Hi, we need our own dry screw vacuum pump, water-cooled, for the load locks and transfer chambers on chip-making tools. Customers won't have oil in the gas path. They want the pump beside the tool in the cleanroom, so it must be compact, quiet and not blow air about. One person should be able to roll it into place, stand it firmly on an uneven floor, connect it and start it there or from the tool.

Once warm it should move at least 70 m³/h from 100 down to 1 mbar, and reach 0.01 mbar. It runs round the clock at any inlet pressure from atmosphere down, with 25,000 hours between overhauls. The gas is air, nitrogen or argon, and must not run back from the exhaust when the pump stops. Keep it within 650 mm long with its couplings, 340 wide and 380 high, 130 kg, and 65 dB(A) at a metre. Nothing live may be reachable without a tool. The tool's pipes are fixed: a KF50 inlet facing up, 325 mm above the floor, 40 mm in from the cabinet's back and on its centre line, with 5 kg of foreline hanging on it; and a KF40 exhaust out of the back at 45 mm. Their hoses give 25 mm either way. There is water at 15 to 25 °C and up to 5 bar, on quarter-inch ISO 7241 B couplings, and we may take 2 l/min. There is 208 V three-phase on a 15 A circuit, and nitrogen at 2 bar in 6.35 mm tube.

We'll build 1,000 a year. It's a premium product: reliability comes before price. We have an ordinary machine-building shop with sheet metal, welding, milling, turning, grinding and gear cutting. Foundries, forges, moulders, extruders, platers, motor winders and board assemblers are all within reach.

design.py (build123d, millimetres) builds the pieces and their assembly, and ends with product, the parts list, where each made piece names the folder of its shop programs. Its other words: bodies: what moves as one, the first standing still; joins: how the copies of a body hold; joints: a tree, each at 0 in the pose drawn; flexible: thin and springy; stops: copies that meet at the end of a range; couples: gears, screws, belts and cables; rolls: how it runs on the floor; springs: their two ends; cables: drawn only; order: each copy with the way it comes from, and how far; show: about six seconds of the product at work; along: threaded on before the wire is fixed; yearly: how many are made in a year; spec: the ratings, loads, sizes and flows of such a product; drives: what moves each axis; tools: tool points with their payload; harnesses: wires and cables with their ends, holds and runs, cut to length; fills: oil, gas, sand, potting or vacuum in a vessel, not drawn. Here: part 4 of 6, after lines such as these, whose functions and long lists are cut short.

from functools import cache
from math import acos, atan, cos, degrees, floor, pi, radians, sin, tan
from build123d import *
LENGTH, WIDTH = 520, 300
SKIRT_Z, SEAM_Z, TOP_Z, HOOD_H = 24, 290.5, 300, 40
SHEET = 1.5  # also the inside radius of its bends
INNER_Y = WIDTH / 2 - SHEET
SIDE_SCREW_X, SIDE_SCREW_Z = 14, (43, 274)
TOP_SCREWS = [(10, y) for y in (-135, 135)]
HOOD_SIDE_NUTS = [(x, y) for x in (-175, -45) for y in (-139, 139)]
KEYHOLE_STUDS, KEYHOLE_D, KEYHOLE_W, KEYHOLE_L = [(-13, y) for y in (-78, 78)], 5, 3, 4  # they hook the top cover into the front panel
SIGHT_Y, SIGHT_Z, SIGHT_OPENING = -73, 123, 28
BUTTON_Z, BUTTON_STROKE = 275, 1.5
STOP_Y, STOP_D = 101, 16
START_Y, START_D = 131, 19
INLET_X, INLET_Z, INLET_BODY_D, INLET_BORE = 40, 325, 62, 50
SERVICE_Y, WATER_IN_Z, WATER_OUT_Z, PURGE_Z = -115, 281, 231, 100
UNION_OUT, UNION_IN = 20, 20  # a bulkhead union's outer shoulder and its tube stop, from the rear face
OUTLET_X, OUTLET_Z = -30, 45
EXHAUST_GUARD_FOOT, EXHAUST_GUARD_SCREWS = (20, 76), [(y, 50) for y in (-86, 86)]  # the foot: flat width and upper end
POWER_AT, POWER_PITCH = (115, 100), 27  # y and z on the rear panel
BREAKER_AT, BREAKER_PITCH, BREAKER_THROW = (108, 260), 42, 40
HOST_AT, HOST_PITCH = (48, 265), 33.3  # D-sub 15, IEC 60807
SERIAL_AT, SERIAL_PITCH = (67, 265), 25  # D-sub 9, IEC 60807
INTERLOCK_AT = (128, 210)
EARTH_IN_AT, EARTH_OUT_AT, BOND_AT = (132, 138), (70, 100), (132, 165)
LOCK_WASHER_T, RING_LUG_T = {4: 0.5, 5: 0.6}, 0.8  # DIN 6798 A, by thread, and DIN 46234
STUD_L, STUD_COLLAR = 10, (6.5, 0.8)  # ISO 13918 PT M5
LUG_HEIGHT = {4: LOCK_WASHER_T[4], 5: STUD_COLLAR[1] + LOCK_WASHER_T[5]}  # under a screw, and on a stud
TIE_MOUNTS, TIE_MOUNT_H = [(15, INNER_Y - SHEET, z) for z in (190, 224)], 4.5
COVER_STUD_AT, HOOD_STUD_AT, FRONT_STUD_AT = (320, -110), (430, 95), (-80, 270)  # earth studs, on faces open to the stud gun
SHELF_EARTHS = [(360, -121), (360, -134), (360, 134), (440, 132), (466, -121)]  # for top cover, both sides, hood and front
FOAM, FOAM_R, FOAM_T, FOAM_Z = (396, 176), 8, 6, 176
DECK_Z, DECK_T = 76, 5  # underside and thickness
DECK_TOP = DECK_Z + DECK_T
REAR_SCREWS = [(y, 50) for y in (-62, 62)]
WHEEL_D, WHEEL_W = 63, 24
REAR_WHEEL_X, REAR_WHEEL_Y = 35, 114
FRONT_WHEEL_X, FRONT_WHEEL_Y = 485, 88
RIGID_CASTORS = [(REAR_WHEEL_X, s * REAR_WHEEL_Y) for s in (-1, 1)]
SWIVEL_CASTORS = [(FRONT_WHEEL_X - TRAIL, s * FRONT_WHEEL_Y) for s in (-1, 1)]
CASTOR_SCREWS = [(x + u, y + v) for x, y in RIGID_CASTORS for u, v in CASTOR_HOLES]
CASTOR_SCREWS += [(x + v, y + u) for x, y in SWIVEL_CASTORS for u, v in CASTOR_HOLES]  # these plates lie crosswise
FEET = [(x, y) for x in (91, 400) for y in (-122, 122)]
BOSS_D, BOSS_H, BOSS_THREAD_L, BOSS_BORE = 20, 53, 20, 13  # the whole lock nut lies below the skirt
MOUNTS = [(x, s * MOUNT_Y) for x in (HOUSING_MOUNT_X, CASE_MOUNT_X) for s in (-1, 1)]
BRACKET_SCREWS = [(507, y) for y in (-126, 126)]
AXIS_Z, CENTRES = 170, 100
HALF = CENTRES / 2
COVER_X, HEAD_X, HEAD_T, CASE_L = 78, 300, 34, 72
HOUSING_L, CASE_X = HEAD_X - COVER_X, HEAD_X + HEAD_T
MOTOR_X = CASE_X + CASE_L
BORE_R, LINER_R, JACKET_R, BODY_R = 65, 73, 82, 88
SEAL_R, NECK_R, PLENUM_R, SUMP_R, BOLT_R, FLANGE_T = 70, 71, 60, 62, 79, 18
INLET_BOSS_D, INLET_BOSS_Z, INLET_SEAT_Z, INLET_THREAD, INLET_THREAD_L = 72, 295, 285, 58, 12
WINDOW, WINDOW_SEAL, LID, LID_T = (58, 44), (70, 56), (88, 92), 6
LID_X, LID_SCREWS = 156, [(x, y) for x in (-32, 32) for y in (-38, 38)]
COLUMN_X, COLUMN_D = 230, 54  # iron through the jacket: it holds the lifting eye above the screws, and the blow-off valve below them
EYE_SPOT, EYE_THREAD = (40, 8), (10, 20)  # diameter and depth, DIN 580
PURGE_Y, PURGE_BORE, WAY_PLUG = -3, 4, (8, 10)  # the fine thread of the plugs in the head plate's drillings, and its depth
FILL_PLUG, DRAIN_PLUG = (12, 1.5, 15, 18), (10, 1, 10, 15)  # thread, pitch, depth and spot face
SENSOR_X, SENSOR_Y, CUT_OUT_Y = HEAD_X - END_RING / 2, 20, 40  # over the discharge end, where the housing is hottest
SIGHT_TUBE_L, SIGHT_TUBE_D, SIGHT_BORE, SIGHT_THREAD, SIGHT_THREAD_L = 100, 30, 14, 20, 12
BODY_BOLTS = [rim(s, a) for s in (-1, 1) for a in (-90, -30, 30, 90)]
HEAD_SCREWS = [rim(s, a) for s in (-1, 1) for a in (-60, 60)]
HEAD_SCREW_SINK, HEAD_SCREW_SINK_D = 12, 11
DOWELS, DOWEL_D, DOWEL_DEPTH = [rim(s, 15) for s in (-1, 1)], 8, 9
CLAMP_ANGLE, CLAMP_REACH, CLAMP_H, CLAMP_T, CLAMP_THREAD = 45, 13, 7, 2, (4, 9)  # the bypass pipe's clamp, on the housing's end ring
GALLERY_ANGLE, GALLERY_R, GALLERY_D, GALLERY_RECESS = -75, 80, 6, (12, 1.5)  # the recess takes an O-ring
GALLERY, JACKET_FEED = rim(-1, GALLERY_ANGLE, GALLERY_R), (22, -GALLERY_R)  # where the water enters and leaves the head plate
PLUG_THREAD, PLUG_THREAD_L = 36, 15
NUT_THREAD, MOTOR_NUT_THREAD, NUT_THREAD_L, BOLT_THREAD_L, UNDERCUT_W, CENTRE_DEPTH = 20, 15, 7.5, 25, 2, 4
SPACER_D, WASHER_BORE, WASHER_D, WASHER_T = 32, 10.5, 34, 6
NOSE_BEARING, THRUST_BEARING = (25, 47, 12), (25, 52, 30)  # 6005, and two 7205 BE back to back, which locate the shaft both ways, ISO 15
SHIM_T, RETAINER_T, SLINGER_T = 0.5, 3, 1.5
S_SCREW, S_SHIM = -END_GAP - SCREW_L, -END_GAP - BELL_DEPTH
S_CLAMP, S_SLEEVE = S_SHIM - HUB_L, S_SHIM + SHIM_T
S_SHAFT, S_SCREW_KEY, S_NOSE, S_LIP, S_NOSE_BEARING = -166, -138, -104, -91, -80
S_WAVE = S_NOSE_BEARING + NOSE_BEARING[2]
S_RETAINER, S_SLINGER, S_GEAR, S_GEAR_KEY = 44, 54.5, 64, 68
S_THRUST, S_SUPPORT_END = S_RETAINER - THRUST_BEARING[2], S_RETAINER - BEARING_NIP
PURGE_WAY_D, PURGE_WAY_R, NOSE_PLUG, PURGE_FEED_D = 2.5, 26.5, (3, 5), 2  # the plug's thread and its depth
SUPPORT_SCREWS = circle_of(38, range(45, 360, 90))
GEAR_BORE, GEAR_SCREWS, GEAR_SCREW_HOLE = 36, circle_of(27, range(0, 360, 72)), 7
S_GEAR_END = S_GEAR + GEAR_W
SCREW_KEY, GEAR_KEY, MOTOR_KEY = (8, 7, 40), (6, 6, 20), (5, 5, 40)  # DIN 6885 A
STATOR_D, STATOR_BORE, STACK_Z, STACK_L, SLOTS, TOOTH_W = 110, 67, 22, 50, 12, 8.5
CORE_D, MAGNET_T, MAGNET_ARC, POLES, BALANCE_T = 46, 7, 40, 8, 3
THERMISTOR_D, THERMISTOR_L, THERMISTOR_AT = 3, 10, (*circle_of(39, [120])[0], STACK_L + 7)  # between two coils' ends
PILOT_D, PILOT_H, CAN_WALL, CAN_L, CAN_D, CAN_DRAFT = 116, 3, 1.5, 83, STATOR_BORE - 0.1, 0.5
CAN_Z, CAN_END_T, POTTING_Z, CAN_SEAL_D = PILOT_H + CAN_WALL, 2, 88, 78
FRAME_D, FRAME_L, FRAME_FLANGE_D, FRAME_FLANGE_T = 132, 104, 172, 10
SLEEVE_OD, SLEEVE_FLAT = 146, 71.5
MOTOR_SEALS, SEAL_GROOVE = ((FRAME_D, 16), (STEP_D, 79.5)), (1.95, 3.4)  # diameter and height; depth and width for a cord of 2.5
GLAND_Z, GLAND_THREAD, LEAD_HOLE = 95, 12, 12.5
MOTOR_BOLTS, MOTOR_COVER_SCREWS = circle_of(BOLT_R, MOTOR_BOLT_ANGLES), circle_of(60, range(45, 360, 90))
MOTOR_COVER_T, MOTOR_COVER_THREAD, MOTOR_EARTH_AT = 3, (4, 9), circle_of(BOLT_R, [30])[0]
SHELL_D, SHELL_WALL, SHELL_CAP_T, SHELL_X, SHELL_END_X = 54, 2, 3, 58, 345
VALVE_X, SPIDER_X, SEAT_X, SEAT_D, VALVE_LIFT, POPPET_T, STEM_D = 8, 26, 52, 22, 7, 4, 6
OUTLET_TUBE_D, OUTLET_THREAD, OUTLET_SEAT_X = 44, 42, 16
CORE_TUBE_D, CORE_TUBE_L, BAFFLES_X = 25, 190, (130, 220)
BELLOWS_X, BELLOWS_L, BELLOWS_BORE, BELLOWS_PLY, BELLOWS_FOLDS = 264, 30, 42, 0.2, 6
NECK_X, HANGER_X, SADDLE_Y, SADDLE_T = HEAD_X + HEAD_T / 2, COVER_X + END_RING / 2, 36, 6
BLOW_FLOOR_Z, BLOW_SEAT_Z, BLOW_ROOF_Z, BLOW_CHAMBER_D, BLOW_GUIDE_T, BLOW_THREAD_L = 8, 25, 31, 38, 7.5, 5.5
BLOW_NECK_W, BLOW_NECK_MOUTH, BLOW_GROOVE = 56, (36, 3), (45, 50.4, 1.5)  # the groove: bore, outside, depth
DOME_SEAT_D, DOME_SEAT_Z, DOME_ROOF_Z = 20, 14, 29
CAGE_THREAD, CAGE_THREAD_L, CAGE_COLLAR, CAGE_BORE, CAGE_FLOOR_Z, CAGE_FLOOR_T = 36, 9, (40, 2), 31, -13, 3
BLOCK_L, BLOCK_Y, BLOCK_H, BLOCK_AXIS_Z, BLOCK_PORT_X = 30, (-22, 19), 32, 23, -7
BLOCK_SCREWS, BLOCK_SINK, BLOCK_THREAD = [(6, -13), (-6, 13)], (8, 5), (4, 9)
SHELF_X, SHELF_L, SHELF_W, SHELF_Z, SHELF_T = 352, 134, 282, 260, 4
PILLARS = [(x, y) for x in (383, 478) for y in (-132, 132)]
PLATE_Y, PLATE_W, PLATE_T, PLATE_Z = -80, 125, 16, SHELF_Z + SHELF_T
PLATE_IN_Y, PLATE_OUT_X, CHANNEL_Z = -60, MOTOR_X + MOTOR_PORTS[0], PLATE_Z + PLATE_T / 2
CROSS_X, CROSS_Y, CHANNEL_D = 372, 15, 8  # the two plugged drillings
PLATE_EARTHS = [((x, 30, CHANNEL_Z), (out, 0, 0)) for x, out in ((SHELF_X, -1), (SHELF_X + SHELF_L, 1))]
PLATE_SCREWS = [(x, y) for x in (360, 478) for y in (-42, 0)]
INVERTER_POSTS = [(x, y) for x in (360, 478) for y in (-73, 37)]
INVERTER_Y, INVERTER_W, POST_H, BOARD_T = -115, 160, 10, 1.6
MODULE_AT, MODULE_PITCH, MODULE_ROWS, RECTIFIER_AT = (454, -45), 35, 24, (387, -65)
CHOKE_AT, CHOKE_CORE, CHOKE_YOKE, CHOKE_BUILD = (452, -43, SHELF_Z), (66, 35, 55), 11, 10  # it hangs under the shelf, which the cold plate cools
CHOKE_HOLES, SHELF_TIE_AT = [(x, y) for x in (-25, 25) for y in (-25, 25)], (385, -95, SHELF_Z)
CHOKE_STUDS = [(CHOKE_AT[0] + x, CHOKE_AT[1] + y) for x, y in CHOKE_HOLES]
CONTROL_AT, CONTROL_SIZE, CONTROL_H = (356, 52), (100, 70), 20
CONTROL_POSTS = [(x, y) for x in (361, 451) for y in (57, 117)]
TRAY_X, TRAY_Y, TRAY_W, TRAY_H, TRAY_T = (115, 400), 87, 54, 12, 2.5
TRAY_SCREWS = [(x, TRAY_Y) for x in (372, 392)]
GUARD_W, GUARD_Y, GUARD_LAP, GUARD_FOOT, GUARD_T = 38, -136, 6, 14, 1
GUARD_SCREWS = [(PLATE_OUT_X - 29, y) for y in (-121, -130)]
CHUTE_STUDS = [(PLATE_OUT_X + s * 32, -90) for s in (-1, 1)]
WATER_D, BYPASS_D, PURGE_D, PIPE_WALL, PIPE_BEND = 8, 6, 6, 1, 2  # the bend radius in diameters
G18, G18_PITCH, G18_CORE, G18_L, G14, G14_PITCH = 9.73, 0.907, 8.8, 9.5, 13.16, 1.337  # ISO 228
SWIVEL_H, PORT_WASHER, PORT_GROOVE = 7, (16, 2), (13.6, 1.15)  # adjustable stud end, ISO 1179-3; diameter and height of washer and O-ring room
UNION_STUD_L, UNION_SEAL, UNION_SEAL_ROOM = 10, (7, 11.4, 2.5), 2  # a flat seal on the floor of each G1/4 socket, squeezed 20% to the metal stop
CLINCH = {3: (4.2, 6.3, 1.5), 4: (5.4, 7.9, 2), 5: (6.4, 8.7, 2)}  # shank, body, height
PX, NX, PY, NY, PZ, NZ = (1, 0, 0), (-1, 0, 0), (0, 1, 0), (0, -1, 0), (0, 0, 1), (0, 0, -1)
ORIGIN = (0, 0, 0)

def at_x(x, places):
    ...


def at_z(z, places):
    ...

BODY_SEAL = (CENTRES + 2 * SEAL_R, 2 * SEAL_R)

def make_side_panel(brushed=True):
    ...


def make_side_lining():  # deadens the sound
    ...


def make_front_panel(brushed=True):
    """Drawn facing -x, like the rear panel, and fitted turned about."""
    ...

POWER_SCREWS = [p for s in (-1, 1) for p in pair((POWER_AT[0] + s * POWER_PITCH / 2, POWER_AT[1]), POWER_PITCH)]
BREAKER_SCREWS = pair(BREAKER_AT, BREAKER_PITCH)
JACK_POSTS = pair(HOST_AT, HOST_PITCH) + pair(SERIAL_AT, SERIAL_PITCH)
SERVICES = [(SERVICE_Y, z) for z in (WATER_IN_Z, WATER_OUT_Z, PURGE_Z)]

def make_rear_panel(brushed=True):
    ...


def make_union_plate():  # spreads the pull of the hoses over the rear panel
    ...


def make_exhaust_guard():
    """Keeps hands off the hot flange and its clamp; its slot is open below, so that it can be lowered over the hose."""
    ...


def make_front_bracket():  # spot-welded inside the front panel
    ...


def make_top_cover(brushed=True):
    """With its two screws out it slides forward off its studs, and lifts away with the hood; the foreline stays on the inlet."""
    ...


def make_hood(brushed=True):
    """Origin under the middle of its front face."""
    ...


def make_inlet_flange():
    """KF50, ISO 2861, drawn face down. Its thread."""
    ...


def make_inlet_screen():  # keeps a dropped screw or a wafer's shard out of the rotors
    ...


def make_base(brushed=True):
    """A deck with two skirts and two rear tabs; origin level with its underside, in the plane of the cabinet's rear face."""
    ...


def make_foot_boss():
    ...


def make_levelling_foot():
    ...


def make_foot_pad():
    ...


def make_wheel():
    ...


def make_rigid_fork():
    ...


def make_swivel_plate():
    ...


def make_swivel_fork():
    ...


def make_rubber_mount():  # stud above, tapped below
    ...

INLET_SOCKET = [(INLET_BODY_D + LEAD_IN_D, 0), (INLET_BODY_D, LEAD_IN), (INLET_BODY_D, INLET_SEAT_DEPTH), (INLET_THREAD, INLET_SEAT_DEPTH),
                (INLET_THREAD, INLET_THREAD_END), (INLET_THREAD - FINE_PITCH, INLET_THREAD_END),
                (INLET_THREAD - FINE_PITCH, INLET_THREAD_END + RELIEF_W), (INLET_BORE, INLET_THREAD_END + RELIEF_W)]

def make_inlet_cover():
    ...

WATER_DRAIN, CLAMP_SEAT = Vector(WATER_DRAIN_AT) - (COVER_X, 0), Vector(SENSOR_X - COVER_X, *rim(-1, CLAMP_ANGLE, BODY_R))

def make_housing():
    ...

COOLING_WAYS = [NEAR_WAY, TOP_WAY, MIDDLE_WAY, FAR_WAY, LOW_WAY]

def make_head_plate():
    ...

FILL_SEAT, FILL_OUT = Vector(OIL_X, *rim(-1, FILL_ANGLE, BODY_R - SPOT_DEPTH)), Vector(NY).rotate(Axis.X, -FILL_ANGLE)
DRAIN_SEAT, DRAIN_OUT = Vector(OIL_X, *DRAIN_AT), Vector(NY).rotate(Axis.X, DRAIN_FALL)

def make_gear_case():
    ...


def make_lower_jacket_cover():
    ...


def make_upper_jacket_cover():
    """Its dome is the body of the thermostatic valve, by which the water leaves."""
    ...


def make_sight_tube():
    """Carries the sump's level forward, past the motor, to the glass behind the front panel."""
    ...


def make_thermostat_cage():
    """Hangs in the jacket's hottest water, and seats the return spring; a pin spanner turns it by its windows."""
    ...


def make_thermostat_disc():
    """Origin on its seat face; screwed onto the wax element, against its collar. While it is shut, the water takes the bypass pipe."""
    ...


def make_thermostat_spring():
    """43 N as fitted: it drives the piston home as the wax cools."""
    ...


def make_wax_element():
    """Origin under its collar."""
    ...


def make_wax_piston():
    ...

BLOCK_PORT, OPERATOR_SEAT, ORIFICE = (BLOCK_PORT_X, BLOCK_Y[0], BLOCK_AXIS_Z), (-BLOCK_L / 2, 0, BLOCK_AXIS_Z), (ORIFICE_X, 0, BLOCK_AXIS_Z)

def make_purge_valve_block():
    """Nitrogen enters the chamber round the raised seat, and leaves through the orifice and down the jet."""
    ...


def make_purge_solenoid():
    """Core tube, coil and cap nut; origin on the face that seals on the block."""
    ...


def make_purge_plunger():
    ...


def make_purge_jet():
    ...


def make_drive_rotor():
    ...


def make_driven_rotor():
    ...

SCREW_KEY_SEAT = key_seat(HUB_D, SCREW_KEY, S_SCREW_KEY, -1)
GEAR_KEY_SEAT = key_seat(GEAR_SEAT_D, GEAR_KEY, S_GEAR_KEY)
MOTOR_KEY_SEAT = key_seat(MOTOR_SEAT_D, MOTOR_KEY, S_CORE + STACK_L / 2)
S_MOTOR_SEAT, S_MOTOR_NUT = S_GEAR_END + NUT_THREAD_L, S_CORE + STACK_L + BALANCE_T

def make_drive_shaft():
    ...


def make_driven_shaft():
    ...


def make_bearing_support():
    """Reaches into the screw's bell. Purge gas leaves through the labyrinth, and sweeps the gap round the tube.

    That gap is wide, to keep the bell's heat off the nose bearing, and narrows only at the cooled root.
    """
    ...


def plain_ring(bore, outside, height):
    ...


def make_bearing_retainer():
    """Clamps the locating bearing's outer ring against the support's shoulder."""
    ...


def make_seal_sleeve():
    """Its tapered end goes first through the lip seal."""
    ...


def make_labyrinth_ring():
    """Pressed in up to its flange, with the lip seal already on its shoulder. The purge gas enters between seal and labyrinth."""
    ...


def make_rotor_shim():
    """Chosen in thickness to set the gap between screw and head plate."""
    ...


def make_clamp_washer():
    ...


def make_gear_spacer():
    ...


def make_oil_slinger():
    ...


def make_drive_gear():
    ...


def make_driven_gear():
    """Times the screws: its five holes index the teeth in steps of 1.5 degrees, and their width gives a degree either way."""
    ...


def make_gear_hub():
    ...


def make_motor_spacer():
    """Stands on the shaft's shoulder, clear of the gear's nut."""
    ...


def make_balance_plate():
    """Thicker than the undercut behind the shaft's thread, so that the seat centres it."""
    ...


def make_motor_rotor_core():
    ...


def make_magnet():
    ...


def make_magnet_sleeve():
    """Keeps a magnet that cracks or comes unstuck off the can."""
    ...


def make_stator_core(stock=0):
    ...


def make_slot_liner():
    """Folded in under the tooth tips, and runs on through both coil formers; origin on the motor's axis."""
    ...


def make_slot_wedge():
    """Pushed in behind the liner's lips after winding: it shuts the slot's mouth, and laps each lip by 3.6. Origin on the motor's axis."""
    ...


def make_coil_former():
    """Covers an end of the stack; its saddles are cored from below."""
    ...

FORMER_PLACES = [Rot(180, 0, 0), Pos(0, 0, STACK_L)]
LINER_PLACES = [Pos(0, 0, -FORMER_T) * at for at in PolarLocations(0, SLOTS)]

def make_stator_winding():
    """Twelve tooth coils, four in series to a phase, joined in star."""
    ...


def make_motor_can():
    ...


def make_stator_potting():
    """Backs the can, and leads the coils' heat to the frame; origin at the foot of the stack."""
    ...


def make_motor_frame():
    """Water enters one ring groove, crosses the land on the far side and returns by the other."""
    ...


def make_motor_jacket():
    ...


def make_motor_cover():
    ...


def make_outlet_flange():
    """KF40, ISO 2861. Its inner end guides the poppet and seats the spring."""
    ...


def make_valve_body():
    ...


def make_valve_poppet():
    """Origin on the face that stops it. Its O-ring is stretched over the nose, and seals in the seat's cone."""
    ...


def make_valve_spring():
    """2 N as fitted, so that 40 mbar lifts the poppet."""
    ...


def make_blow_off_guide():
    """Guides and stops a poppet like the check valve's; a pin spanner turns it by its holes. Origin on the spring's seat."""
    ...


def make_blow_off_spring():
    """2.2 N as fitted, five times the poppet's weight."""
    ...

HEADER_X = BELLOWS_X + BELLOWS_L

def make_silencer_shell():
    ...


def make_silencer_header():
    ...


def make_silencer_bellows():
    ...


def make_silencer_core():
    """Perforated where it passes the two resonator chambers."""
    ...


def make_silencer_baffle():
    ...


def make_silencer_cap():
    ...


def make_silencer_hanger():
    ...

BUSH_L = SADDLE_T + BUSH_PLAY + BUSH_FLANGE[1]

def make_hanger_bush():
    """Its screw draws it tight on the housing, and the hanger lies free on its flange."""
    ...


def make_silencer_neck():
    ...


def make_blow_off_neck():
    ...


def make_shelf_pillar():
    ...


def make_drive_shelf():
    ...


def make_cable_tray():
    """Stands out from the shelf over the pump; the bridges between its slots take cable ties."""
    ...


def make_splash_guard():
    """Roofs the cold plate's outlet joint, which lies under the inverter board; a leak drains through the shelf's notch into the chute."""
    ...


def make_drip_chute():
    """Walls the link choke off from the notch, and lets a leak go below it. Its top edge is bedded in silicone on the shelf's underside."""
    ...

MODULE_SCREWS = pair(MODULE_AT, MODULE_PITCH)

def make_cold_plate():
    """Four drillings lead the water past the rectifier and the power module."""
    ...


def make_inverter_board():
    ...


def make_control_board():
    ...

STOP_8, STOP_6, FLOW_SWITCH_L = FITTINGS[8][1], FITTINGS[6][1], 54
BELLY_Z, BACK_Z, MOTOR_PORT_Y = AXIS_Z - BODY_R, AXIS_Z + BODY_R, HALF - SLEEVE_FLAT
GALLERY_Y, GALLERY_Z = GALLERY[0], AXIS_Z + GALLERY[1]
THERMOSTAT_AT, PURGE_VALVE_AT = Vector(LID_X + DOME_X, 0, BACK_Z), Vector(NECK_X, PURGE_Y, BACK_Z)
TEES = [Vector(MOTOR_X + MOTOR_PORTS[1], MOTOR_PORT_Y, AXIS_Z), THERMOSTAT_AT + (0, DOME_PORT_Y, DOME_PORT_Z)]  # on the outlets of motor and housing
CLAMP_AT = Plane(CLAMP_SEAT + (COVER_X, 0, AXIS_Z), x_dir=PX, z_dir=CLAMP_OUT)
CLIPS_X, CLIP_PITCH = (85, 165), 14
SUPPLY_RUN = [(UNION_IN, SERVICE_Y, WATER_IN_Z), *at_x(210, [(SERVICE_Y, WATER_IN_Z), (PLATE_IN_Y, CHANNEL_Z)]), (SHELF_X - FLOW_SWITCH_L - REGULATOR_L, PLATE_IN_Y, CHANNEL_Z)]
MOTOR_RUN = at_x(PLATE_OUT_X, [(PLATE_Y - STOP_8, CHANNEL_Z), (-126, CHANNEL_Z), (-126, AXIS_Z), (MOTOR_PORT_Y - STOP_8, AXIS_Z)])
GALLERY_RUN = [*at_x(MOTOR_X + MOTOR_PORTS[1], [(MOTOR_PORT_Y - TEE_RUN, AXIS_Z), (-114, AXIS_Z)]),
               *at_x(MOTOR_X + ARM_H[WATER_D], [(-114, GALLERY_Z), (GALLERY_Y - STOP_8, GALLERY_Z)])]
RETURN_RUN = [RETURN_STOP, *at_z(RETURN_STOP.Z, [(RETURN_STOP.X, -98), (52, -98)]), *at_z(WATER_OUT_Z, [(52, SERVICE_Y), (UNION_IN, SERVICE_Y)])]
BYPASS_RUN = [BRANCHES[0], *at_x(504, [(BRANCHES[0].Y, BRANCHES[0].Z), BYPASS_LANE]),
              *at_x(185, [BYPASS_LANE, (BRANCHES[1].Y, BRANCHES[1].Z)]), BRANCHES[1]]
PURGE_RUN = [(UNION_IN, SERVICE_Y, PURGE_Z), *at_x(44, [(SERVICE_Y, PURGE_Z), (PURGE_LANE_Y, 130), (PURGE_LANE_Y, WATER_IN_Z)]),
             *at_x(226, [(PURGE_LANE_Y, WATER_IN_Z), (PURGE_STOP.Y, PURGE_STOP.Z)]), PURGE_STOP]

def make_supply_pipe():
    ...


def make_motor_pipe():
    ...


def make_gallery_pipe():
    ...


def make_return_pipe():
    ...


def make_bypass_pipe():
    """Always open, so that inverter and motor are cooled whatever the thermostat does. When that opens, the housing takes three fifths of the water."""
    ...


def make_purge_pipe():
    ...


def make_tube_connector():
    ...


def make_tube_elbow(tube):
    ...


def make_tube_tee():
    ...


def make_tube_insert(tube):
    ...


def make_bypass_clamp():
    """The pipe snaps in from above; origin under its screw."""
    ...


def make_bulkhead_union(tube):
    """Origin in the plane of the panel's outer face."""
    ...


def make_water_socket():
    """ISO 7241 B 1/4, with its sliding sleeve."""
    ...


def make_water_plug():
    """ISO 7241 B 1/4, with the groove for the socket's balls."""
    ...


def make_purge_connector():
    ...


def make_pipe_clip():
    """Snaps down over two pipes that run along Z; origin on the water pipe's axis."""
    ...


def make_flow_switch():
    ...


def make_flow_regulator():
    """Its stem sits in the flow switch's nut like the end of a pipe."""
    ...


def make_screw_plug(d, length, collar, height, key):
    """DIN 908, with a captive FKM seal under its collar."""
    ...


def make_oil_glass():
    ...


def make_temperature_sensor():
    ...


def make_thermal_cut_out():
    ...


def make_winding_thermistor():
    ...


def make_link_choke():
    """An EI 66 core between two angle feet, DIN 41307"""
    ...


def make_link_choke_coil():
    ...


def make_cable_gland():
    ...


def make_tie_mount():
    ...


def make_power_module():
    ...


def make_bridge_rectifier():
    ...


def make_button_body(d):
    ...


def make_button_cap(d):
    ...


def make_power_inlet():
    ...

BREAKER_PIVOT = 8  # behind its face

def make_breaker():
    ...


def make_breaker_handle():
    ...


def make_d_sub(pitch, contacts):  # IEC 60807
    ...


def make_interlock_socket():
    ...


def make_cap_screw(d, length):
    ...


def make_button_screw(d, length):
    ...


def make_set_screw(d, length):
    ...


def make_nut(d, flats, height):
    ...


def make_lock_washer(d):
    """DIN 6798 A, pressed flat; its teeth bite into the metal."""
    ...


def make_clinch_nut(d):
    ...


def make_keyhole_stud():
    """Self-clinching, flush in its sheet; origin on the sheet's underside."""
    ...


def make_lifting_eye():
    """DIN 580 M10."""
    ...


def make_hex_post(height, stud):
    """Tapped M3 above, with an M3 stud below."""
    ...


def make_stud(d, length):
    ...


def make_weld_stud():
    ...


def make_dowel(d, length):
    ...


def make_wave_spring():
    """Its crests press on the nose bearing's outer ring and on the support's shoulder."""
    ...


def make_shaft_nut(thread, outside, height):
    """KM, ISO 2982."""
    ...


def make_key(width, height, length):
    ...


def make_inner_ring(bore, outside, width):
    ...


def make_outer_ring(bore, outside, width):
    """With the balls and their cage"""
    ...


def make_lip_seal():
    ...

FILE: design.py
@cache
def make_o_ring(bore, cord):
    with BuildPart() as part:
        Torus((bore + cord) / 2, cord / 2)
    return part.part


def make_oval_o_ring(length, width):
    """A round ring of cord 3, as it lies in its groove."""
    with BuildSketch() as track:
        SlotOverall(length, width)
    path = track.wire()
    with BuildPart() as part:
        with BuildSketch(Plane(path @ 0, z_dir=path % 0)):
            Circle(1.5)
        sweep(path=path)
    return part.part


# ======== Places


def place(point, z_dir=PZ, x_dir=None):
    return Plane(point, x_dir=x_dir, z_dir=z_dir).location


def row(piece, points, z_dir=PZ, x_dir=None):
    return [place(p, z_dir, x_dir) * piece for p in points]


def on_pump(x, places):
    return [(x, y, AXIS_Z + z) for y, z in places]


DRIVE, DRIVEN = 1, -1  # the far and the near shaft


def on_shaft(side, station):
    return place((HEAD_X + station, side * HALF, AXIS_Z), PX, PY)


def on_both(station, piece):
    return [on_shaft(side, station) * piece for side in (DRIVE, DRIVEN)]


def on_motor(z):
    return on_shaft(DRIVE, MOTOR_X - HEAD_X + z)


def on_silencer(x):
    return place((x, 0, OUTLET_Z), PX, PY)


def on_rear(at, x=0):
    return place((x, *at), NX, NY)


def in_ends(run, piece):
    return [place(tip, Vector(corner) - Vector(tip)) * piece for tip, corner in (run[:2], run[:-3:-1])]


def on_front(y, x=LENGTH, z_dir=PX):
    return place((x, y, BUTTON_Z), z_dir, PZ)


PLATE_TOP, WATER_SEAT = PLATE_Z + PLATE_T, THERMOSTAT_AT + (0, 0, DOME_SEAT_Z)
WHEELS = [(x, s * y, WHEEL_D / 2) for x, y in ((REAR_WHEEL_X, REAR_WHEEL_Y), (FRONT_WHEEL_X, FRONT_WHEEL_Y)) for s in (-1, 1)]
PANEL_ENDS = (SIDE_SCREW_X, LENGTH - SIDE_SCREW_X)
# Earth points: the place on the bare metal, and the way out of it
EARTH_STUDS = [((SHEET, *EARTH_IN_AT), PX), ((0, *EARTH_OUT_AT), NX), ((SHEET, *BOND_AT), PX), ((*COVER_STUD_AT, TOP_Z - SHEET), NZ),
               *[((LENGTH / 2, s * INNER_Y, SIDE_SCREW_Z[1]), (0, -s, 0)) for s in (-1, 1)],
               ((*HOOD_STUD_AT, TOP_Z + HOOD_H - SHEET), NZ), ((LENGTH - SHEET, *FRONT_STUD_AT), NX)]
EARTH_SCREWS = [*PLATE_EARTHS, *[(at, PZ) for at in at_z(PLATE_Z, SHELF_EARTHS)], ((on_motor(FRAME_FLANGE_T) * Pos(*MOTOR_EARTH_AT)).position, PX)]
WATER_PORTS = [(PLATE_OUT_X, PLATE_Y, CHANNEL_Z), (PLATE_OUT_X, MOTOR_PORT_Y, AXIS_Z)]
BLOW_FLOOR, BLOW_SEAT = (Vector(COLUMN_X, 0, BELLY_Z + z) for z in (BLOW_FLOOR_Z, BLOW_SEAT_Z))
HANGER_BUSHES = [(HANGER_X, s * SADDLE_Y, BELLY_Z - BUSH_L) for s in (-1, 1)]
PLATE_PLUGS = [place((CROSS_X, PLATE_Y + PLATE_W, CHANNEL_Z), PY), place((SHELF_X + SHELF_L, CROSS_Y, CHANNEL_Z), PX)]
# Seats of the fittings that are turned to their pipe's direction and then locked
SWIVELS = {**{f"Water tee-{k}": place(at, NY, PX) for k, at in enumerate(TEES, 1)}, "Water elbow-1": place((MOTOR_X, GALLERY_Y, GALLERY_Z), PX, NY),
           "Purge elbow-1": place(PURGE_VALVE_AT + BLOCK_PORT, NY, NX), "Flow switch-1": place((SHELF_X, PLATE_IN_Y, CHANNEL_Z), NX, NY)}
SUNK_2, SUNK_3 = 0.75, 1.15  # middle of a face seal's cord of 2 or 3 behind the joint

if __name__ == "__main__":
    assembly = Compound(children=[
        Pos(0, 0, DECK_Z) * make_base(),  # Base-1
        *row(make_foot_boss(), at_z(DECK_Z - BOSS_H, FEET)),  # Foot boss
        *row(make_levelling_foot(), at_z(0, FEET)),  # Levelling foot
        *row(make_foot_pad(), at_z(0, FEET)),  # Foot pad
        *row(make_nut(12, 18, 6), at_z(DECK_Z - BOSS_H, FEET), NZ),  # Foot lock nut
        *row(make_rigid_fork(), at_z(DECK_Z, RIGID_CASTORS), PZ, PX),  # Rigid castor fork
        *row(make_wheel(), WHEELS[:2], PY),  # Rear wheel
        *row(make_swivel_plate(), at_z(DECK_Z, SWIVEL_CASTORS), PZ, PY),  # Swivel castor plate
        *row(make_swivel_fork(), at_z(DECK_Z, SWIVEL_CASTORS), PZ, PX),  # Swivel castor fork
        *row(make_wheel(), WHEELS[2:], PY),  # Front wheel
        *row(make_button_screw(5, 8), at_z(DECK_Z - 3, CASTOR_SCREWS), NZ),  # Castor screw
        *row(make_rubber_mount(), at_z(DECK_TOP, MOUNTS)),  # Rubber mount
        *row(make_cap_screw(8, 12), at_z(DECK_Z, MOUNTS), NZ),  # Mount screw

        Pos(COVER_X, 0, AXIS_Z) * make_inlet_cover(),  # Inlet cover-1
        Pos(COVER_X, 0, AXIS_Z) * make_housing(),  # Housing-1
        Pos(HEAD_X, 0, AXIS_Z) * make_head_plate(),  # Head plate-1
        Pos(CASE_X, 0, AXIS_Z) * make_gear_case(),  # Gear case-1
        *row(make_oval_o_ring(*BODY_SEAL), [(x, 0, AXIS_Z) for x in (COVER_X - SUNK_3, HEAD_X + SUNK_3, CASE_X + SUNK_3)], PX, PY),  # Body O-ring
        *row(make_cap_screw(8, 35), on_pump(COVER_X - FLANGE_T, BODY_BOLTS), NX),  # Inlet cover bolt
        *row(make_cap_screw(8, 70), on_pump(CASE_X + FLANGE_T, BODY_BOLTS), PX),  # Gear case bolt
        *row(make_cap_screw(6, 35), on_pump(CASE_X - HEAD_SCREW_SINK, HEAD_SCREWS), PX),  # Head plate screw
        *row(make_dowel(8, 50), on_pump(HEAD_X - 8, DOWELS), PX),  # Dowel
        place((NECK_X, -HALF - BODY_R, AXIS_Z), NY) * make_set_screw(WAY_PLUG[0], 8),  # Purge plug-1
        *[place(seat + (HEAD_X, 0, AXIS_Z), -along) * make_set_screw(WAY_PLUG[0], 8) for seat, along, *_ in COOLING_WAYS],  # Cooling plug
        Pos(LID_X, 0, BACK_Z) * make_upper_jacket_cover(),  # Upper jacket cover-1
        place((LID_X, 0, BELLY_Z), NZ, PX) * make_lower_jacket_cover(),  # Lower jacket cover-1
        *row(make_oval_o_ring(*WINDOW_SEAL), [(LID_X, 0, BACK_Z + SUNK_3), (LID_X, 0, BELLY_Z - SUNK_3)], PZ, PX),  # Jacket cover O-ring
        *[place((LID_X + x, y, AXIS_Z + s * (BODY_R + LID_T)), (0, 0, s)) * make_cap_screw(5, 16) for s in (1, -1) for x, y in LID_SCREWS],  # Jacket cover screw
        *row(make_o_ring(8, 2), on_pump(HEAD_X + SUNK_2, [JACKET_FEED]) + on_pump(CASE_X + SUNK_2, [GALLERY]), PX),  # Gallery O-ring

        Pos(SENSOR_X, SENSOR_Y, BACK_Z) * make_temperature_sensor(),  # Temperature sensor-1
        Pos(SENSOR_X, CUT_OUT_Y, BACK_Z) * make_thermal_cut_out(),  # Thermal cut-out-1
        place((MOTOR_X, SIGHT_Y, SIGHT_Z), PX, PZ) * make_sight_tube(),  # Sight tube-1
        place((MOTOR_X + SUNK_2, SIGHT_Y, SIGHT_Z), PX) * make_o_ring(22, 2),  # Sight tube O-ring-1
        place((MOTOR_X + SIGHT_TUBE_L, SIGHT_Y, SIGHT_Z), PX, PY) * make_oil_glass(),  # Oil sight glass-1
        place(FILL_SEAT + (CASE_X, 0, AXIS_Z), FILL_OUT) * make_screw_plug(FILL_PLUG[0], 12, 17, 3, 6),  # Oil fill plug-1
        place(DRAIN_SEAT + (CASE_X, 0, AXIS_Z), DRAIN_OUT) * make_screw_plug(DRAIN_PLUG[0], 8, 14, 3, 5),  # Oil drain plug-1
        place(WATER_DRAIN + (COVER_X, 0, AXIS_Z), NY) * make_screw_plug(G18, 8, 14, 3, 5),  # Water drain plug-1
        Pos(COLUMN_X, 0, BACK_Z - EYE_SPOT[1]) * make_lifting_eye(),  # Lifting eye-1
        place((INLET_X, 0, INLET_Z), NZ, PX) * make_inlet_flange(),  # Inlet flange-1
        Pos(INLET_X, 0, INLET_SEAT_Z + 5) * make_o_ring(58, 2.5),  # Inlet O-ring-1
        Pos(INLET_X, 0, INLET_BOSS_Z - INLET_SOCKET[-1][1]) * make_inlet_screen(),  # Inlet screen-1

        Pos(THERMOSTAT_AT) * make_thermostat_cage(),  # Thermostat cage-1
        Pos(THERMOSTAT_AT + (0, 0, CAGE_FLOOR_Z)) * make_thermostat_spring(),  # Thermostat spring-1
        Pos(WATER_SEAT) * make_thermostat_disc(),  # Thermostat disc-1
        Pos(WATER_SEAT) * make_wax_element(),  # Wax element-1
        Pos(WATER_SEAT) * make_wax_piston(),  # Wax element piston-1
        Pos(PURGE_VALVE_AT) * make_purge_valve_block(),  # Purge valve block-1
        Pos(PURGE_VALVE_AT + (0, 0, SUNK_2)) * make_o_ring(8, 2),  # Purge valve O-ring-1
        place(PURGE_VALVE_AT + (0, 0, GALLERY_RECESS[1] + 0.5), NZ) * make_purge_jet(),  # Purge jet-1
        place(PURGE_VALVE_AT + OPERATOR_SEAT, NX, PY) * make_purge_solenoid(),  # Purge solenoid-1
        place(PURGE_VALVE_AT + ORIFICE, NX) * make_purge_plunger(),  # Purge plunger-1
        *row(make_cap_screw(4, 35), [PURGE_VALVE_AT + p for p in at_z(BLOCK_H - BLOCK_SINK[1], BLOCK_SCREWS)]),  # Purge valve screw

        on_shaft(DRIVE, S_SCREW) * make_drive_rotor(),  # Drive rotor-1
        on_shaft(DRIVEN, S_SCREW) * make_driven_rotor(),  # Driven rotor-1
        on_shaft(DRIVE, 0) * make_drive_shaft(),  # Drive shaft-1
        on_shaft(DRIVEN, 0) * make_driven_shaft(),  # Driven shaft-1
        *on_both(S_SCREW, Rot(180, 0, 0) * make_screw_plug(PLUG_THREAD, 14, 42, 5, 19)),  # Rotor plug
        *on_both(S_CLAMP - WASHER_T, Rot(180, 0, 0) * make_cap_screw(10, 30)),  # Rotor bolt
        *on_both(S_CLAMP - WASHER_T, make_clamp_washer()),  # Clamp washer
        *on_both(0, SCREW_KEY_SEAT.location * make_key(*SCREW_KEY)),  # Rotor key
        *on_both(S_SHIM, make_rotor_shim()),  # Rotor shim
        *on_both(S_SLEEVE, make_seal_sleeve()),  # Seal sleeve
        *on_both(0, make_bearing_support()),  # Bearing support
        *on_both(24.4, make_o_ring(57, 2)),  # Support O-ring
        *on_both(S_NOSE, place((0, PURGE_WAY_R, 0), NZ) * make_set_screw(NOSE_PLUG[0], 4)),  # Support plug
        *on_both(S_NOSE, make_labyrinth_ring()),  # Labyrinth ring
        *on_both(S_LIP, make_lip_seal()),  # Lip seal
        *on_both(S_NOSE_BEARING, make_inner_ring(*NOSE_BEARING)),  # Nose bearing inner
        *on_both(S_NOSE_BEARING, make_outer_ring(*NOSE_BEARING)),  # Nose bearing outer
        *on_both(S_WAVE, make_wave_spring()),  # Wave spring
        *on_both(S_THRUST, make_inner_ring(*THRUST_BEARING)),  # Locating bearing inner
        *on_both(S_THRUST, make_outer_ring(*THRUST_BEARING)),  # Locating bearing outer
        *on_both(S_RETAINER, make_bearing_retainer()),  # Bearing retainer
        *[on_shaft(s, S_RETAINER + RETAINER_T) * Pos(*p) * make_cap_screw(6, 25) for s in (DRIVE, DRIVEN) for p in SUPPORT_SCREWS],  # Support screw
        *on_both(S_RETAINER, make_gear_spacer()),  # Gear spacer
        on_shaft(DRIVEN, S_SLINGER) * make_oil_slinger(),  # Oil slinger-1
        *on_both(0, GEAR_KEY_SEAT.location * make_key(*GEAR_KEY)),  # Gear key
        on_shaft(DRIVE, S_GEAR) * make_drive_gear(),  # Drive gear-1
        on_shaft(DRIVEN, S_GEAR) * make_gear_hub(),  # Gear hub-1
        on_shaft(DRIVEN, S_GEAR) * make_driven_gear(),  # Driven gear-1
        *[on_shaft(DRIVEN, S_GEAR_END) * Pos(*p) * make_cap_screw(6, 25) for p in GEAR_SCREWS],  # Timing screw
        *on_both(S_GEAR_END, make_shaft_nut(NUT_THREAD, 32, 6)),  # Shaft nut

        on_shaft(DRIVE, S_MOTOR_SEAT) * make_motor_spacer(),  # Motor spacer-1
        on_shaft(DRIVE, S_MOTOR_NUT) * make_shaft_nut(MOTOR_NUT_THREAD, 25, 5),  # Motor nut-1
        *[on_motor(z) * make_balance_plate() for z in (STACK_Z - BALANCE_T, STACK_Z + STACK_L)],  # Balance plate
        on_shaft(DRIVE, 0) * MOTOR_KEY_SEAT.location * make_key(*MOTOR_KEY),  # Motor key-1
        on_motor(STACK_Z) * make_motor_rotor_core(),  # Motor rotor core-1
        *[on_motor(STACK_Z) * at * make_magnet() for at in PolarLocations(0, POLES)],  # Magnet
        on_motor(STACK_Z) * make_magnet_sleeve(),  # Magnet sleeve-1
        on_motor(0) * make_motor_frame(),  # Motor frame-1
        on_motor(STACK_Z) * make_stator_core(),  # Stator core-1
        *[on_motor(STACK_Z) * former for former in FORMER_PLACES * make_coil_former()],  # Coil former
        *[on_motor(STACK_Z) * liner for liner in LINER_PLACES * make_slot_liner()],  # Slot liner
        *[on_motor(STACK_Z) * wedge for wedge in LINER_PLACES * make_slot_wedge()],  # Slot wedge
        on_motor(STACK_Z) * make_stator_winding(),  # Stator winding-1
        on_motor(STACK_Z) * Pos(THERMISTOR_AT) * make_winding_thermistor(),  # Winding thermistor-1
        on_motor(STACK_Z) * make_stator_potting(),  # Stator potting-1
        on_motor(PILOT_H) * make_motor_can(),  # Motor can-1
        on_motor(PILOT_H - SUNK_3) * make_o_ring(CAN_SEAL_D, 3),  # Can O-ring-1
        on_motor(0) * make_motor_jacket(),  # Motor jacket-1
        on_motor(MOTOR_SEALS[0][1]) * make_o_ring(128, 2.5),  # Motor jacket O-ring-1
        on_motor(MOTOR_SEALS[1][1]) * make_o_ring(125, 2.5),  # Motor jacket step O-ring-1
        on_motor(FRAME_L) * make_motor_cover(),  # Motor cover-1
        *[on_motor(FRAME_L + MOTOR_COVER_T) * Pos(*p) * make_button_screw(4, 10) for p in MOTOR_COVER_SCREWS],  # Motor cover screw
        *[on_motor(FRAME_FLANGE_T) * Pos(*p) * make_cap_screw(6, 20) for p in MOTOR_BOLTS],  # Motor bolt
        Pos(MOTOR_X + GLAND_Z, HALF, AXIS_Z + SLEEVE_FLAT) * make_cable_gland(),  # Motor gland-1

        on_silencer(OUTLET_X) * make_outlet_flange(),  # Outlet flange-1
        on_silencer(OUTLET_SEAT_X - 4) * make_o_ring(41, 2),  # Outlet O-ring-1
        on_silencer(VALVE_X) * make_valve_body(),  # Valve body-1
        *[at * make_valve_poppet() for at in (on_silencer(SEAT_X), Pos(BLOW_SEAT))],  # Valve poppet
        *[at * Pos(0, 0, 1.5) * make_o_ring(19, 3) for at in (on_silencer(SEAT_X), Pos(BLOW_SEAT))],  # Poppet O-ring
        on_silencer(SPIDER_X) * make_valve_spring(),  # Valve spring-1
        on_silencer(SHELL_X) * make_silencer_shell(),  # Silencer shell-1
        on_silencer(BELLOWS_X) * make_silencer_bellows(),  # Silencer bellows-1
        on_silencer(HEADER_X) * make_silencer_header(),  # Silencer header-1
        on_silencer(SHELL_X) * make_silencer_core(),  # Silencer core-1
        *[on_silencer(x) * make_silencer_baffle() for x in BAFFLES_X],  # Silencer baffle
        on_silencer(SHELL_END_X) * make_silencer_cap(),  # Silencer cap-1
        on_silencer(NECK_X) * make_silencer_neck(),  # Silencer neck-1
        on_silencer(HANGER_X) * make_silencer_hanger(),  # Silencer hanger-1
        Pos(NECK_X, 0, BELLY_Z - SUNK_2) * make_o_ring(26, 2),  # Neck O-ring-1
        Pos(BLOW_FLOOR) * make_blow_off_guide(),  # Blow-off guide-1
        Pos(BLOW_FLOOR) * make_blow_off_spring(),  # Blow-off spring-1
        on_silencer(COLUMN_X) * make_blow_off_neck(),  # Blow-off neck-1
        Pos(COLUMN_X, 0, BELLY_Z - SUNK_2) * make_o_ring(BLOW_GROOVE[0], 2),  # Blow-off O-ring-1
        *row(make_cap_screw(6, 16), [(x, s * SADDLE_Y, BELLY_Z - SADDLE_T) for x in (NECK_X, COLUMN_X) for s in (-1, 1)], NZ),  # Silencer screw
        *row(make_hanger_bush(), HANGER_BUSHES),  # Hanger bush
        *row(make_cap_screw(6, 20), HANGER_BUSHES, NZ),  # Hanger screw

        *row(make_shelf_pillar(), at_z(DECK_TOP, PILLARS)),  # Shelf pillar
        *row(make_cap_screw(6, 16), at_z(DECK_Z, PILLARS), NZ),  # Pillar screw
        Pos(SHELF_X, 0, SHELF_Z) * make_drive_shelf(),  # Drive shelf-1
        *row(make_button_screw(6, 12), at_z(PLATE_Z, PILLARS)),  # Shelf screw
        place(CHOKE_AT, NZ, PX) * make_link_choke(),  # Link choke-1
        place(CHOKE_AT, NZ, PX) * make_link_choke_coil(),  # Link choke coil-1
        *row(make_stud(4, 10), at_z(PLATE_Z, CHOKE_STUDS), NZ),  # Choke stud
        *row(make_nut(4, 7, 3.2), at_z(SHELF_Z - SHEET, CHOKE_STUDS), NZ, PX),  # Choke nut
        Pos(SHELF_X, 0, SHELF_Z) * make_drip_chute(),  # Drip chute-1
        *row(make_stud(4, 10), at_z(PLATE_Z, CHUTE_STUDS), NZ),  # Chute stud
        *row(make_nut(4, 7, 3.2), at_z(SHELF_Z - GUARD_T, CHUTE_STUDS), NZ, PX),  # Chute nut
        Pos(SHELF_X, 0, PLATE_Z) * make_cable_tray(),  # Cable tray-1
        *row(make_button_screw(4, 8), at_z(PLATE_Z + TRAY_T, TRAY_SCREWS)),  # Tray screw
        Pos(SHELF_X, 0, PLATE_Z) * make_cold_plate(),  # Cold plate-1
        *[place(*seat) * make_lock_washer(4) for seat in EARTH_SCREWS],  # Earth screw washer
        *[place(*seat) * Pos(0, 0, LUG_HEIGHT[4] + RING_LUG_T) * make_button_screw(4, 8) for seat in EARTH_SCREWS],  # Earth screw
        *row(make_cap_screw(4, 20), at_z(PLATE_TOP, PLATE_SCREWS)),  # Cold plate screw
        *[at * make_screw_plug(G18, 8, 14, 3, 5) for at in PLATE_PLUGS],  # Cold plate plug
        Pos(*MODULE_AT, PLATE_TOP) * make_power_module(),  # Power module-1
        *row(make_cap_screw(3, 10), at_z(PLATE_TOP + 3.5, MODULE_SCREWS)),  # Power module screw
        Pos(*RECTIFIER_AT, PLATE_TOP) * make_bridge_rectifier(),  # Bridge rectifier-1
        Pos(*RECTIFIER_AT, PLATE_TOP + 6) * make_button_screw(4, 12),  # Rectifier screw-1
        *row(make_hex_post(POST_H, 6), at_z(PLATE_TOP, INVERTER_POSTS)),  # Inverter post
        Pos(SHELF_X, 0, PLATE_TOP + POST_H) * make_inverter_board(),  # Inverter board-1
        *row(plain_ring(3, CLINCH[3][0], CONTROL_H), at_z(SHELF_Z, CONTROL_POSTS)),  # Control standoff
        Pos(SHELF_X, 0, SHELF_Z + CONTROL_H) * make_control_board(),  # Control board-1
        *row(make_button_screw(3, 6), at_z(PLATE_TOP + POST_H + BOARD_T, INVERTER_POSTS) + at_z(SHELF_Z + CONTROL_H + BOARD_T, CONTROL_POSTS)),  # Board screw

        SWIVELS["Flow switch-1"] * make_flow_switch(),  # Flow switch-1
        place((SHELF_X - FLOW_SWITCH_L, PLATE_IN_Y, CHANNEL_Z), NX, NY) * make_flow_regulator(),  # Flow regulator-1
        *row(make_tube_connector(), WATER_PORTS, NY, PX),  # Tube connector
        *row(make_tube_tee(), TEES, NY, PX),  # Water tee
        SWIVELS["Water elbow-1"] * make_tube_elbow(WATER_D),  # Water elbow-1
        SWIVELS["Purge elbow-1"] * make_tube_elbow(PURGE_D),  # Purge elbow-1
        *[seat * Pos(0, 0, PORT_GROOVE[1] / 2) * make_o_ring(10, 1.5) for seat in SWIVELS.values()],  # Port O-ring
        Pos(SUPPLY_RUN[0]) * make_supply_pipe(),  # Supply pipe-1
        Pos(MOTOR_RUN[0]) * make_motor_pipe(),  # Motor pipe-1
        Pos(GALLERY_RUN[0]) * make_gallery_pipe(),  # Gallery pipe-1
        Pos(RETURN_RUN[0]) * make_return_pipe(),  # Return pipe-1
        Pos(BYPASS_RUN[0]) * make_bypass_pipe(),  # Bypass pipe-1
        CLAMP_AT.location * make_bypass_clamp(),  # Bypass clamp-1
        CLAMP_AT.location * Pos(0, 0, CLAMP_T) * make_button_screw(4, 8),  # Bypass clamp screw-1
        Pos(PURGE_RUN[0]) * make_purge_pipe(),  # Purge pipe-1
        *[insert for run in (MOTOR_RUN, RETURN_RUN) for insert in in_ends(run, make_tube_insert(WATER_D))],  # Water pipe insert
        *in_ends(PURGE_RUN, make_tube_insert(PURGE_D)),  # Purge pipe insert
        Pos(SHELF_X, 0, PLATE_Z) * make_splash_guard(),  # Splash guard-1
        *row(make_button_screw(4, 6), at_z(PLATE_Z + GUARD_T, GUARD_SCREWS)),  # Splash guard screw
        *row(make_pipe_clip(), [(x, SERVICE_Y, WATER_IN_Z) for x in CLIPS_X], NX, NY),  # Pipe clip

        Pos(ORIGIN) * make_rear_panel(),  # Rear panel-1
        *row(make_button_screw(5, 8), at_x(0, REAR_SCREWS), NX),  # Rear panel screw
        Pos(ORIGIN) * make_exhaust_guard(),  # Exhaust guard-1
        *row(make_clinch_nut(5), at_x(SHEET, EXHAUST_GUARD_SCREWS), PX),  # Exhaust guard nut
        *row(make_button_screw(5, 8), at_x(-SHEET, EXHAUST_GUARD_SCREWS), NX),  # Exhaust guard screw
        place((SHEET, 0, 0), PX, PY) * make_union_plate(),  # Union plate-1
        *row(make_bulkhead_union(WATER_D), at_x(0, SERVICES[:2]), PX, PY),  # Water union
        *row(make_bulkhead_union(PURGE_D), at_x(0, SERVICES[2:]), PX, PY),  # Purge union
        *row(make_nut(16, 24, 8), at_x(0, SERVICES), NX, PY),  # Union nut
        *row(plain_ring(*UNION_SEAL), at_x((UNION_SEAL[2] - UNION_SEAL_ROOM) / 2 - UNION_OUT - UNION_STUD_L, SERVICES), NX),  # Union seal
        on_rear(SERVICES[0], -UNION_OUT) * make_water_socket(),  # Water coupling socket-1
        on_rear(SERVICES[1], -UNION_OUT) * Rot(0, 0, 30) * make_water_plug(),  # Water coupling nipple-1
        on_rear(SERVICES[2], -UNION_OUT) * Rot(0, 0, 30) * make_purge_connector(),  # Purge fitting-1
        on_rear(POWER_AT) * make_power_inlet(),  # Power inlet-1
        *row(make_clinch_nut(3), at_x(SHEET, POWER_SCREWS), PX),  # Power inlet nut
        *row(make_button_screw(3, 8), at_x(-3, POWER_SCREWS), NX),  # Power inlet screw
        on_rear(BREAKER_AT, SHEET) * make_breaker(),  # Main breaker-1
        on_rear(BREAKER_AT, SHEET + BREAKER_PIVOT) * Rot(-BREAKER_THROW / 2, 0, 0) * make_breaker_handle(),  # Breaker handle-1
        *row(make_button_screw(3, 6), at_x(0, BREAKER_SCREWS), NX),  # Breaker screw
        on_rear(HOST_AT, SHEET) * make_d_sub(HOST_PITCH, 15),  # Host socket-1
        on_rear(SERIAL_AT, SHEET) * make_d_sub(SERIAL_PITCH, 9),  # Serial socket-1
        *row(make_hex_post(5, 5), at_x(0, JACK_POSTS), NX, PY),  # Jack post
        on_rear(INTERLOCK_AT) * make_interlock_socket(),  # Interlock socket-1
        *row(make_nut(16, 19, 3), at_x(SHEET, [INTERLOCK_AT]), PX, PZ),  # Interlock socket nut
        *[place(*seat) * make_weld_stud() for seat in EARTH_STUDS],  # Earth stud
        *[place(*seat) * Pos(0, 0, STUD_COLLAR[1]) * make_lock_washer(5) for seat in EARTH_STUDS],  # Earth lock washer
        *[place(at, out) * Pos(0, 0, LUG_HEIGHT[5] + (out != NX) * RING_LUG_T) * make_nut(5, 8, 4.7) for at, out in EARTH_STUDS],  # Earth nut
        *row(make_tie_mount(), TIE_MOUNTS, NY, PX),  # Tie mount
        place(SHELF_TIE_AT, NZ, PX) * make_tie_mount(),  # Tie mount-3

        place((LENGTH, 0, 0), PZ, NX) * make_front_panel(),  # Front panel-1
        Pos(LENGTH - SHEET, 0, DECK_TOP) * make_front_bracket(),  # Front bracket-1
        *row(make_button_screw(5, 8), at_z(DECK_TOP + SHEET, BRACKET_SCREWS)),  # Bracket screw
        on_front(STOP_Y) * make_button_body(STOP_D),  # Stop switch-1
        on_front(STOP_Y) * make_button_cap(STOP_D),  # Stop button-1
        on_front(STOP_Y, LENGTH - SHEET, NX) * make_nut(STOP_D, 19, 3),  # Stop switch nut-1
        on_front(START_Y) * make_button_body(START_D),  # Start switch-1
        on_front(START_Y) * make_button_cap(START_D),  # Start button-1
        on_front(START_Y, LENGTH - SHEET, NX) * make_nut(START_D, 22, 3),  # Start switch nut-1
        Pos(0, 0, TOP_Z) * make_top_cover(),  # Top cover-1
        *row(make_clinch_nut(5), at_z(TOP_Z - 2 * SHEET, TOP_SCREWS), NZ),  # Top cover nut
        *row(make_button_screw(5, 8), at_z(TOP_Z, TOP_SCREWS)),  # Top cover screw
        Pos(LENGTH, 0, TOP_Z) * make_hood(),  # Hood-1

        *[Pos(LENGTH + x, y, TOP_Z + SHEET) * make_clinch_nut(4) for x, y in HOOD_SIDE_NUTS],  # Hood nut
        *[place((LENGTH + x, y, TOP_Z - SHEET), NZ) * make_button_screw(4, 8) for x, y in HOOD_SIDE_NUTS],  # Hood screw
        *[Pos(LENGTH + x, y, TOP_Z - SHEET) * make_keyhole_stud() for x, y in KEYHOLE_STUDS],  # Keyhole stud
        *[place((LENGTH / 2, s * INNER_Y, 0), (0, s, 0), (-s, 0, 0)) * make_side_panel() for s in (-1, 1)],  # Side panel
        *[place((LENGTH / 2, s * INNER_Y, FOAM_Z), (0, -s, 0), PX) * make_side_lining() for s in (-1, 1)],  # Side lining
        *[place((x, s * (INNER_Y - SHEET), SIDE_SCREW_Z[1]), (0, -s, 0)) * make_clinch_nut(5) for x in PANEL_ENDS for s in (-1, 1)],  # Side panel nut
        *[place((x, s * WIDTH / 2, z), (0, s, 0)) * make_button_screw(5, 8) for s in (-1, 1) for x in PANEL_ENDS for z in SIDE_SCREW_Z],  # Side panel screw
    ])


# ======== Product

WHITE, PUMP_PAINT, STAINLESS, ZINC = "#efefec paint", "#12261c paint", "stainless steel", "zinc steel"
IRON, DUCTILE, DC01, S235, C45, SS304 = "cast iron", "ductile iron", "steel DC01", "mild steel S235", "steel C45", "stainless steel 304"
AL6061, LAMINATION, SS301 = "aluminium 6061-T6", "electrical steel M270-35A", "stainless spring steel 301"
SHAFT_STEEL = GEAR_STEEL = "alloy steel 42CrMo4"
RACE_STEEL = "bearing steel 100Cr6"
A356, BRONZE, FREE_CUTTING, GALVANISED = "aluminium A356", "bronze CuSn12", "free-cutting steel 11SMnPb30", "galvanised steel DX51D"


def made(name, material, finish, **more):
    return {name: {"folder": name.lower().replace(" ", "_").replace("-", "_"), "material": material, "finish": finish, **more}}
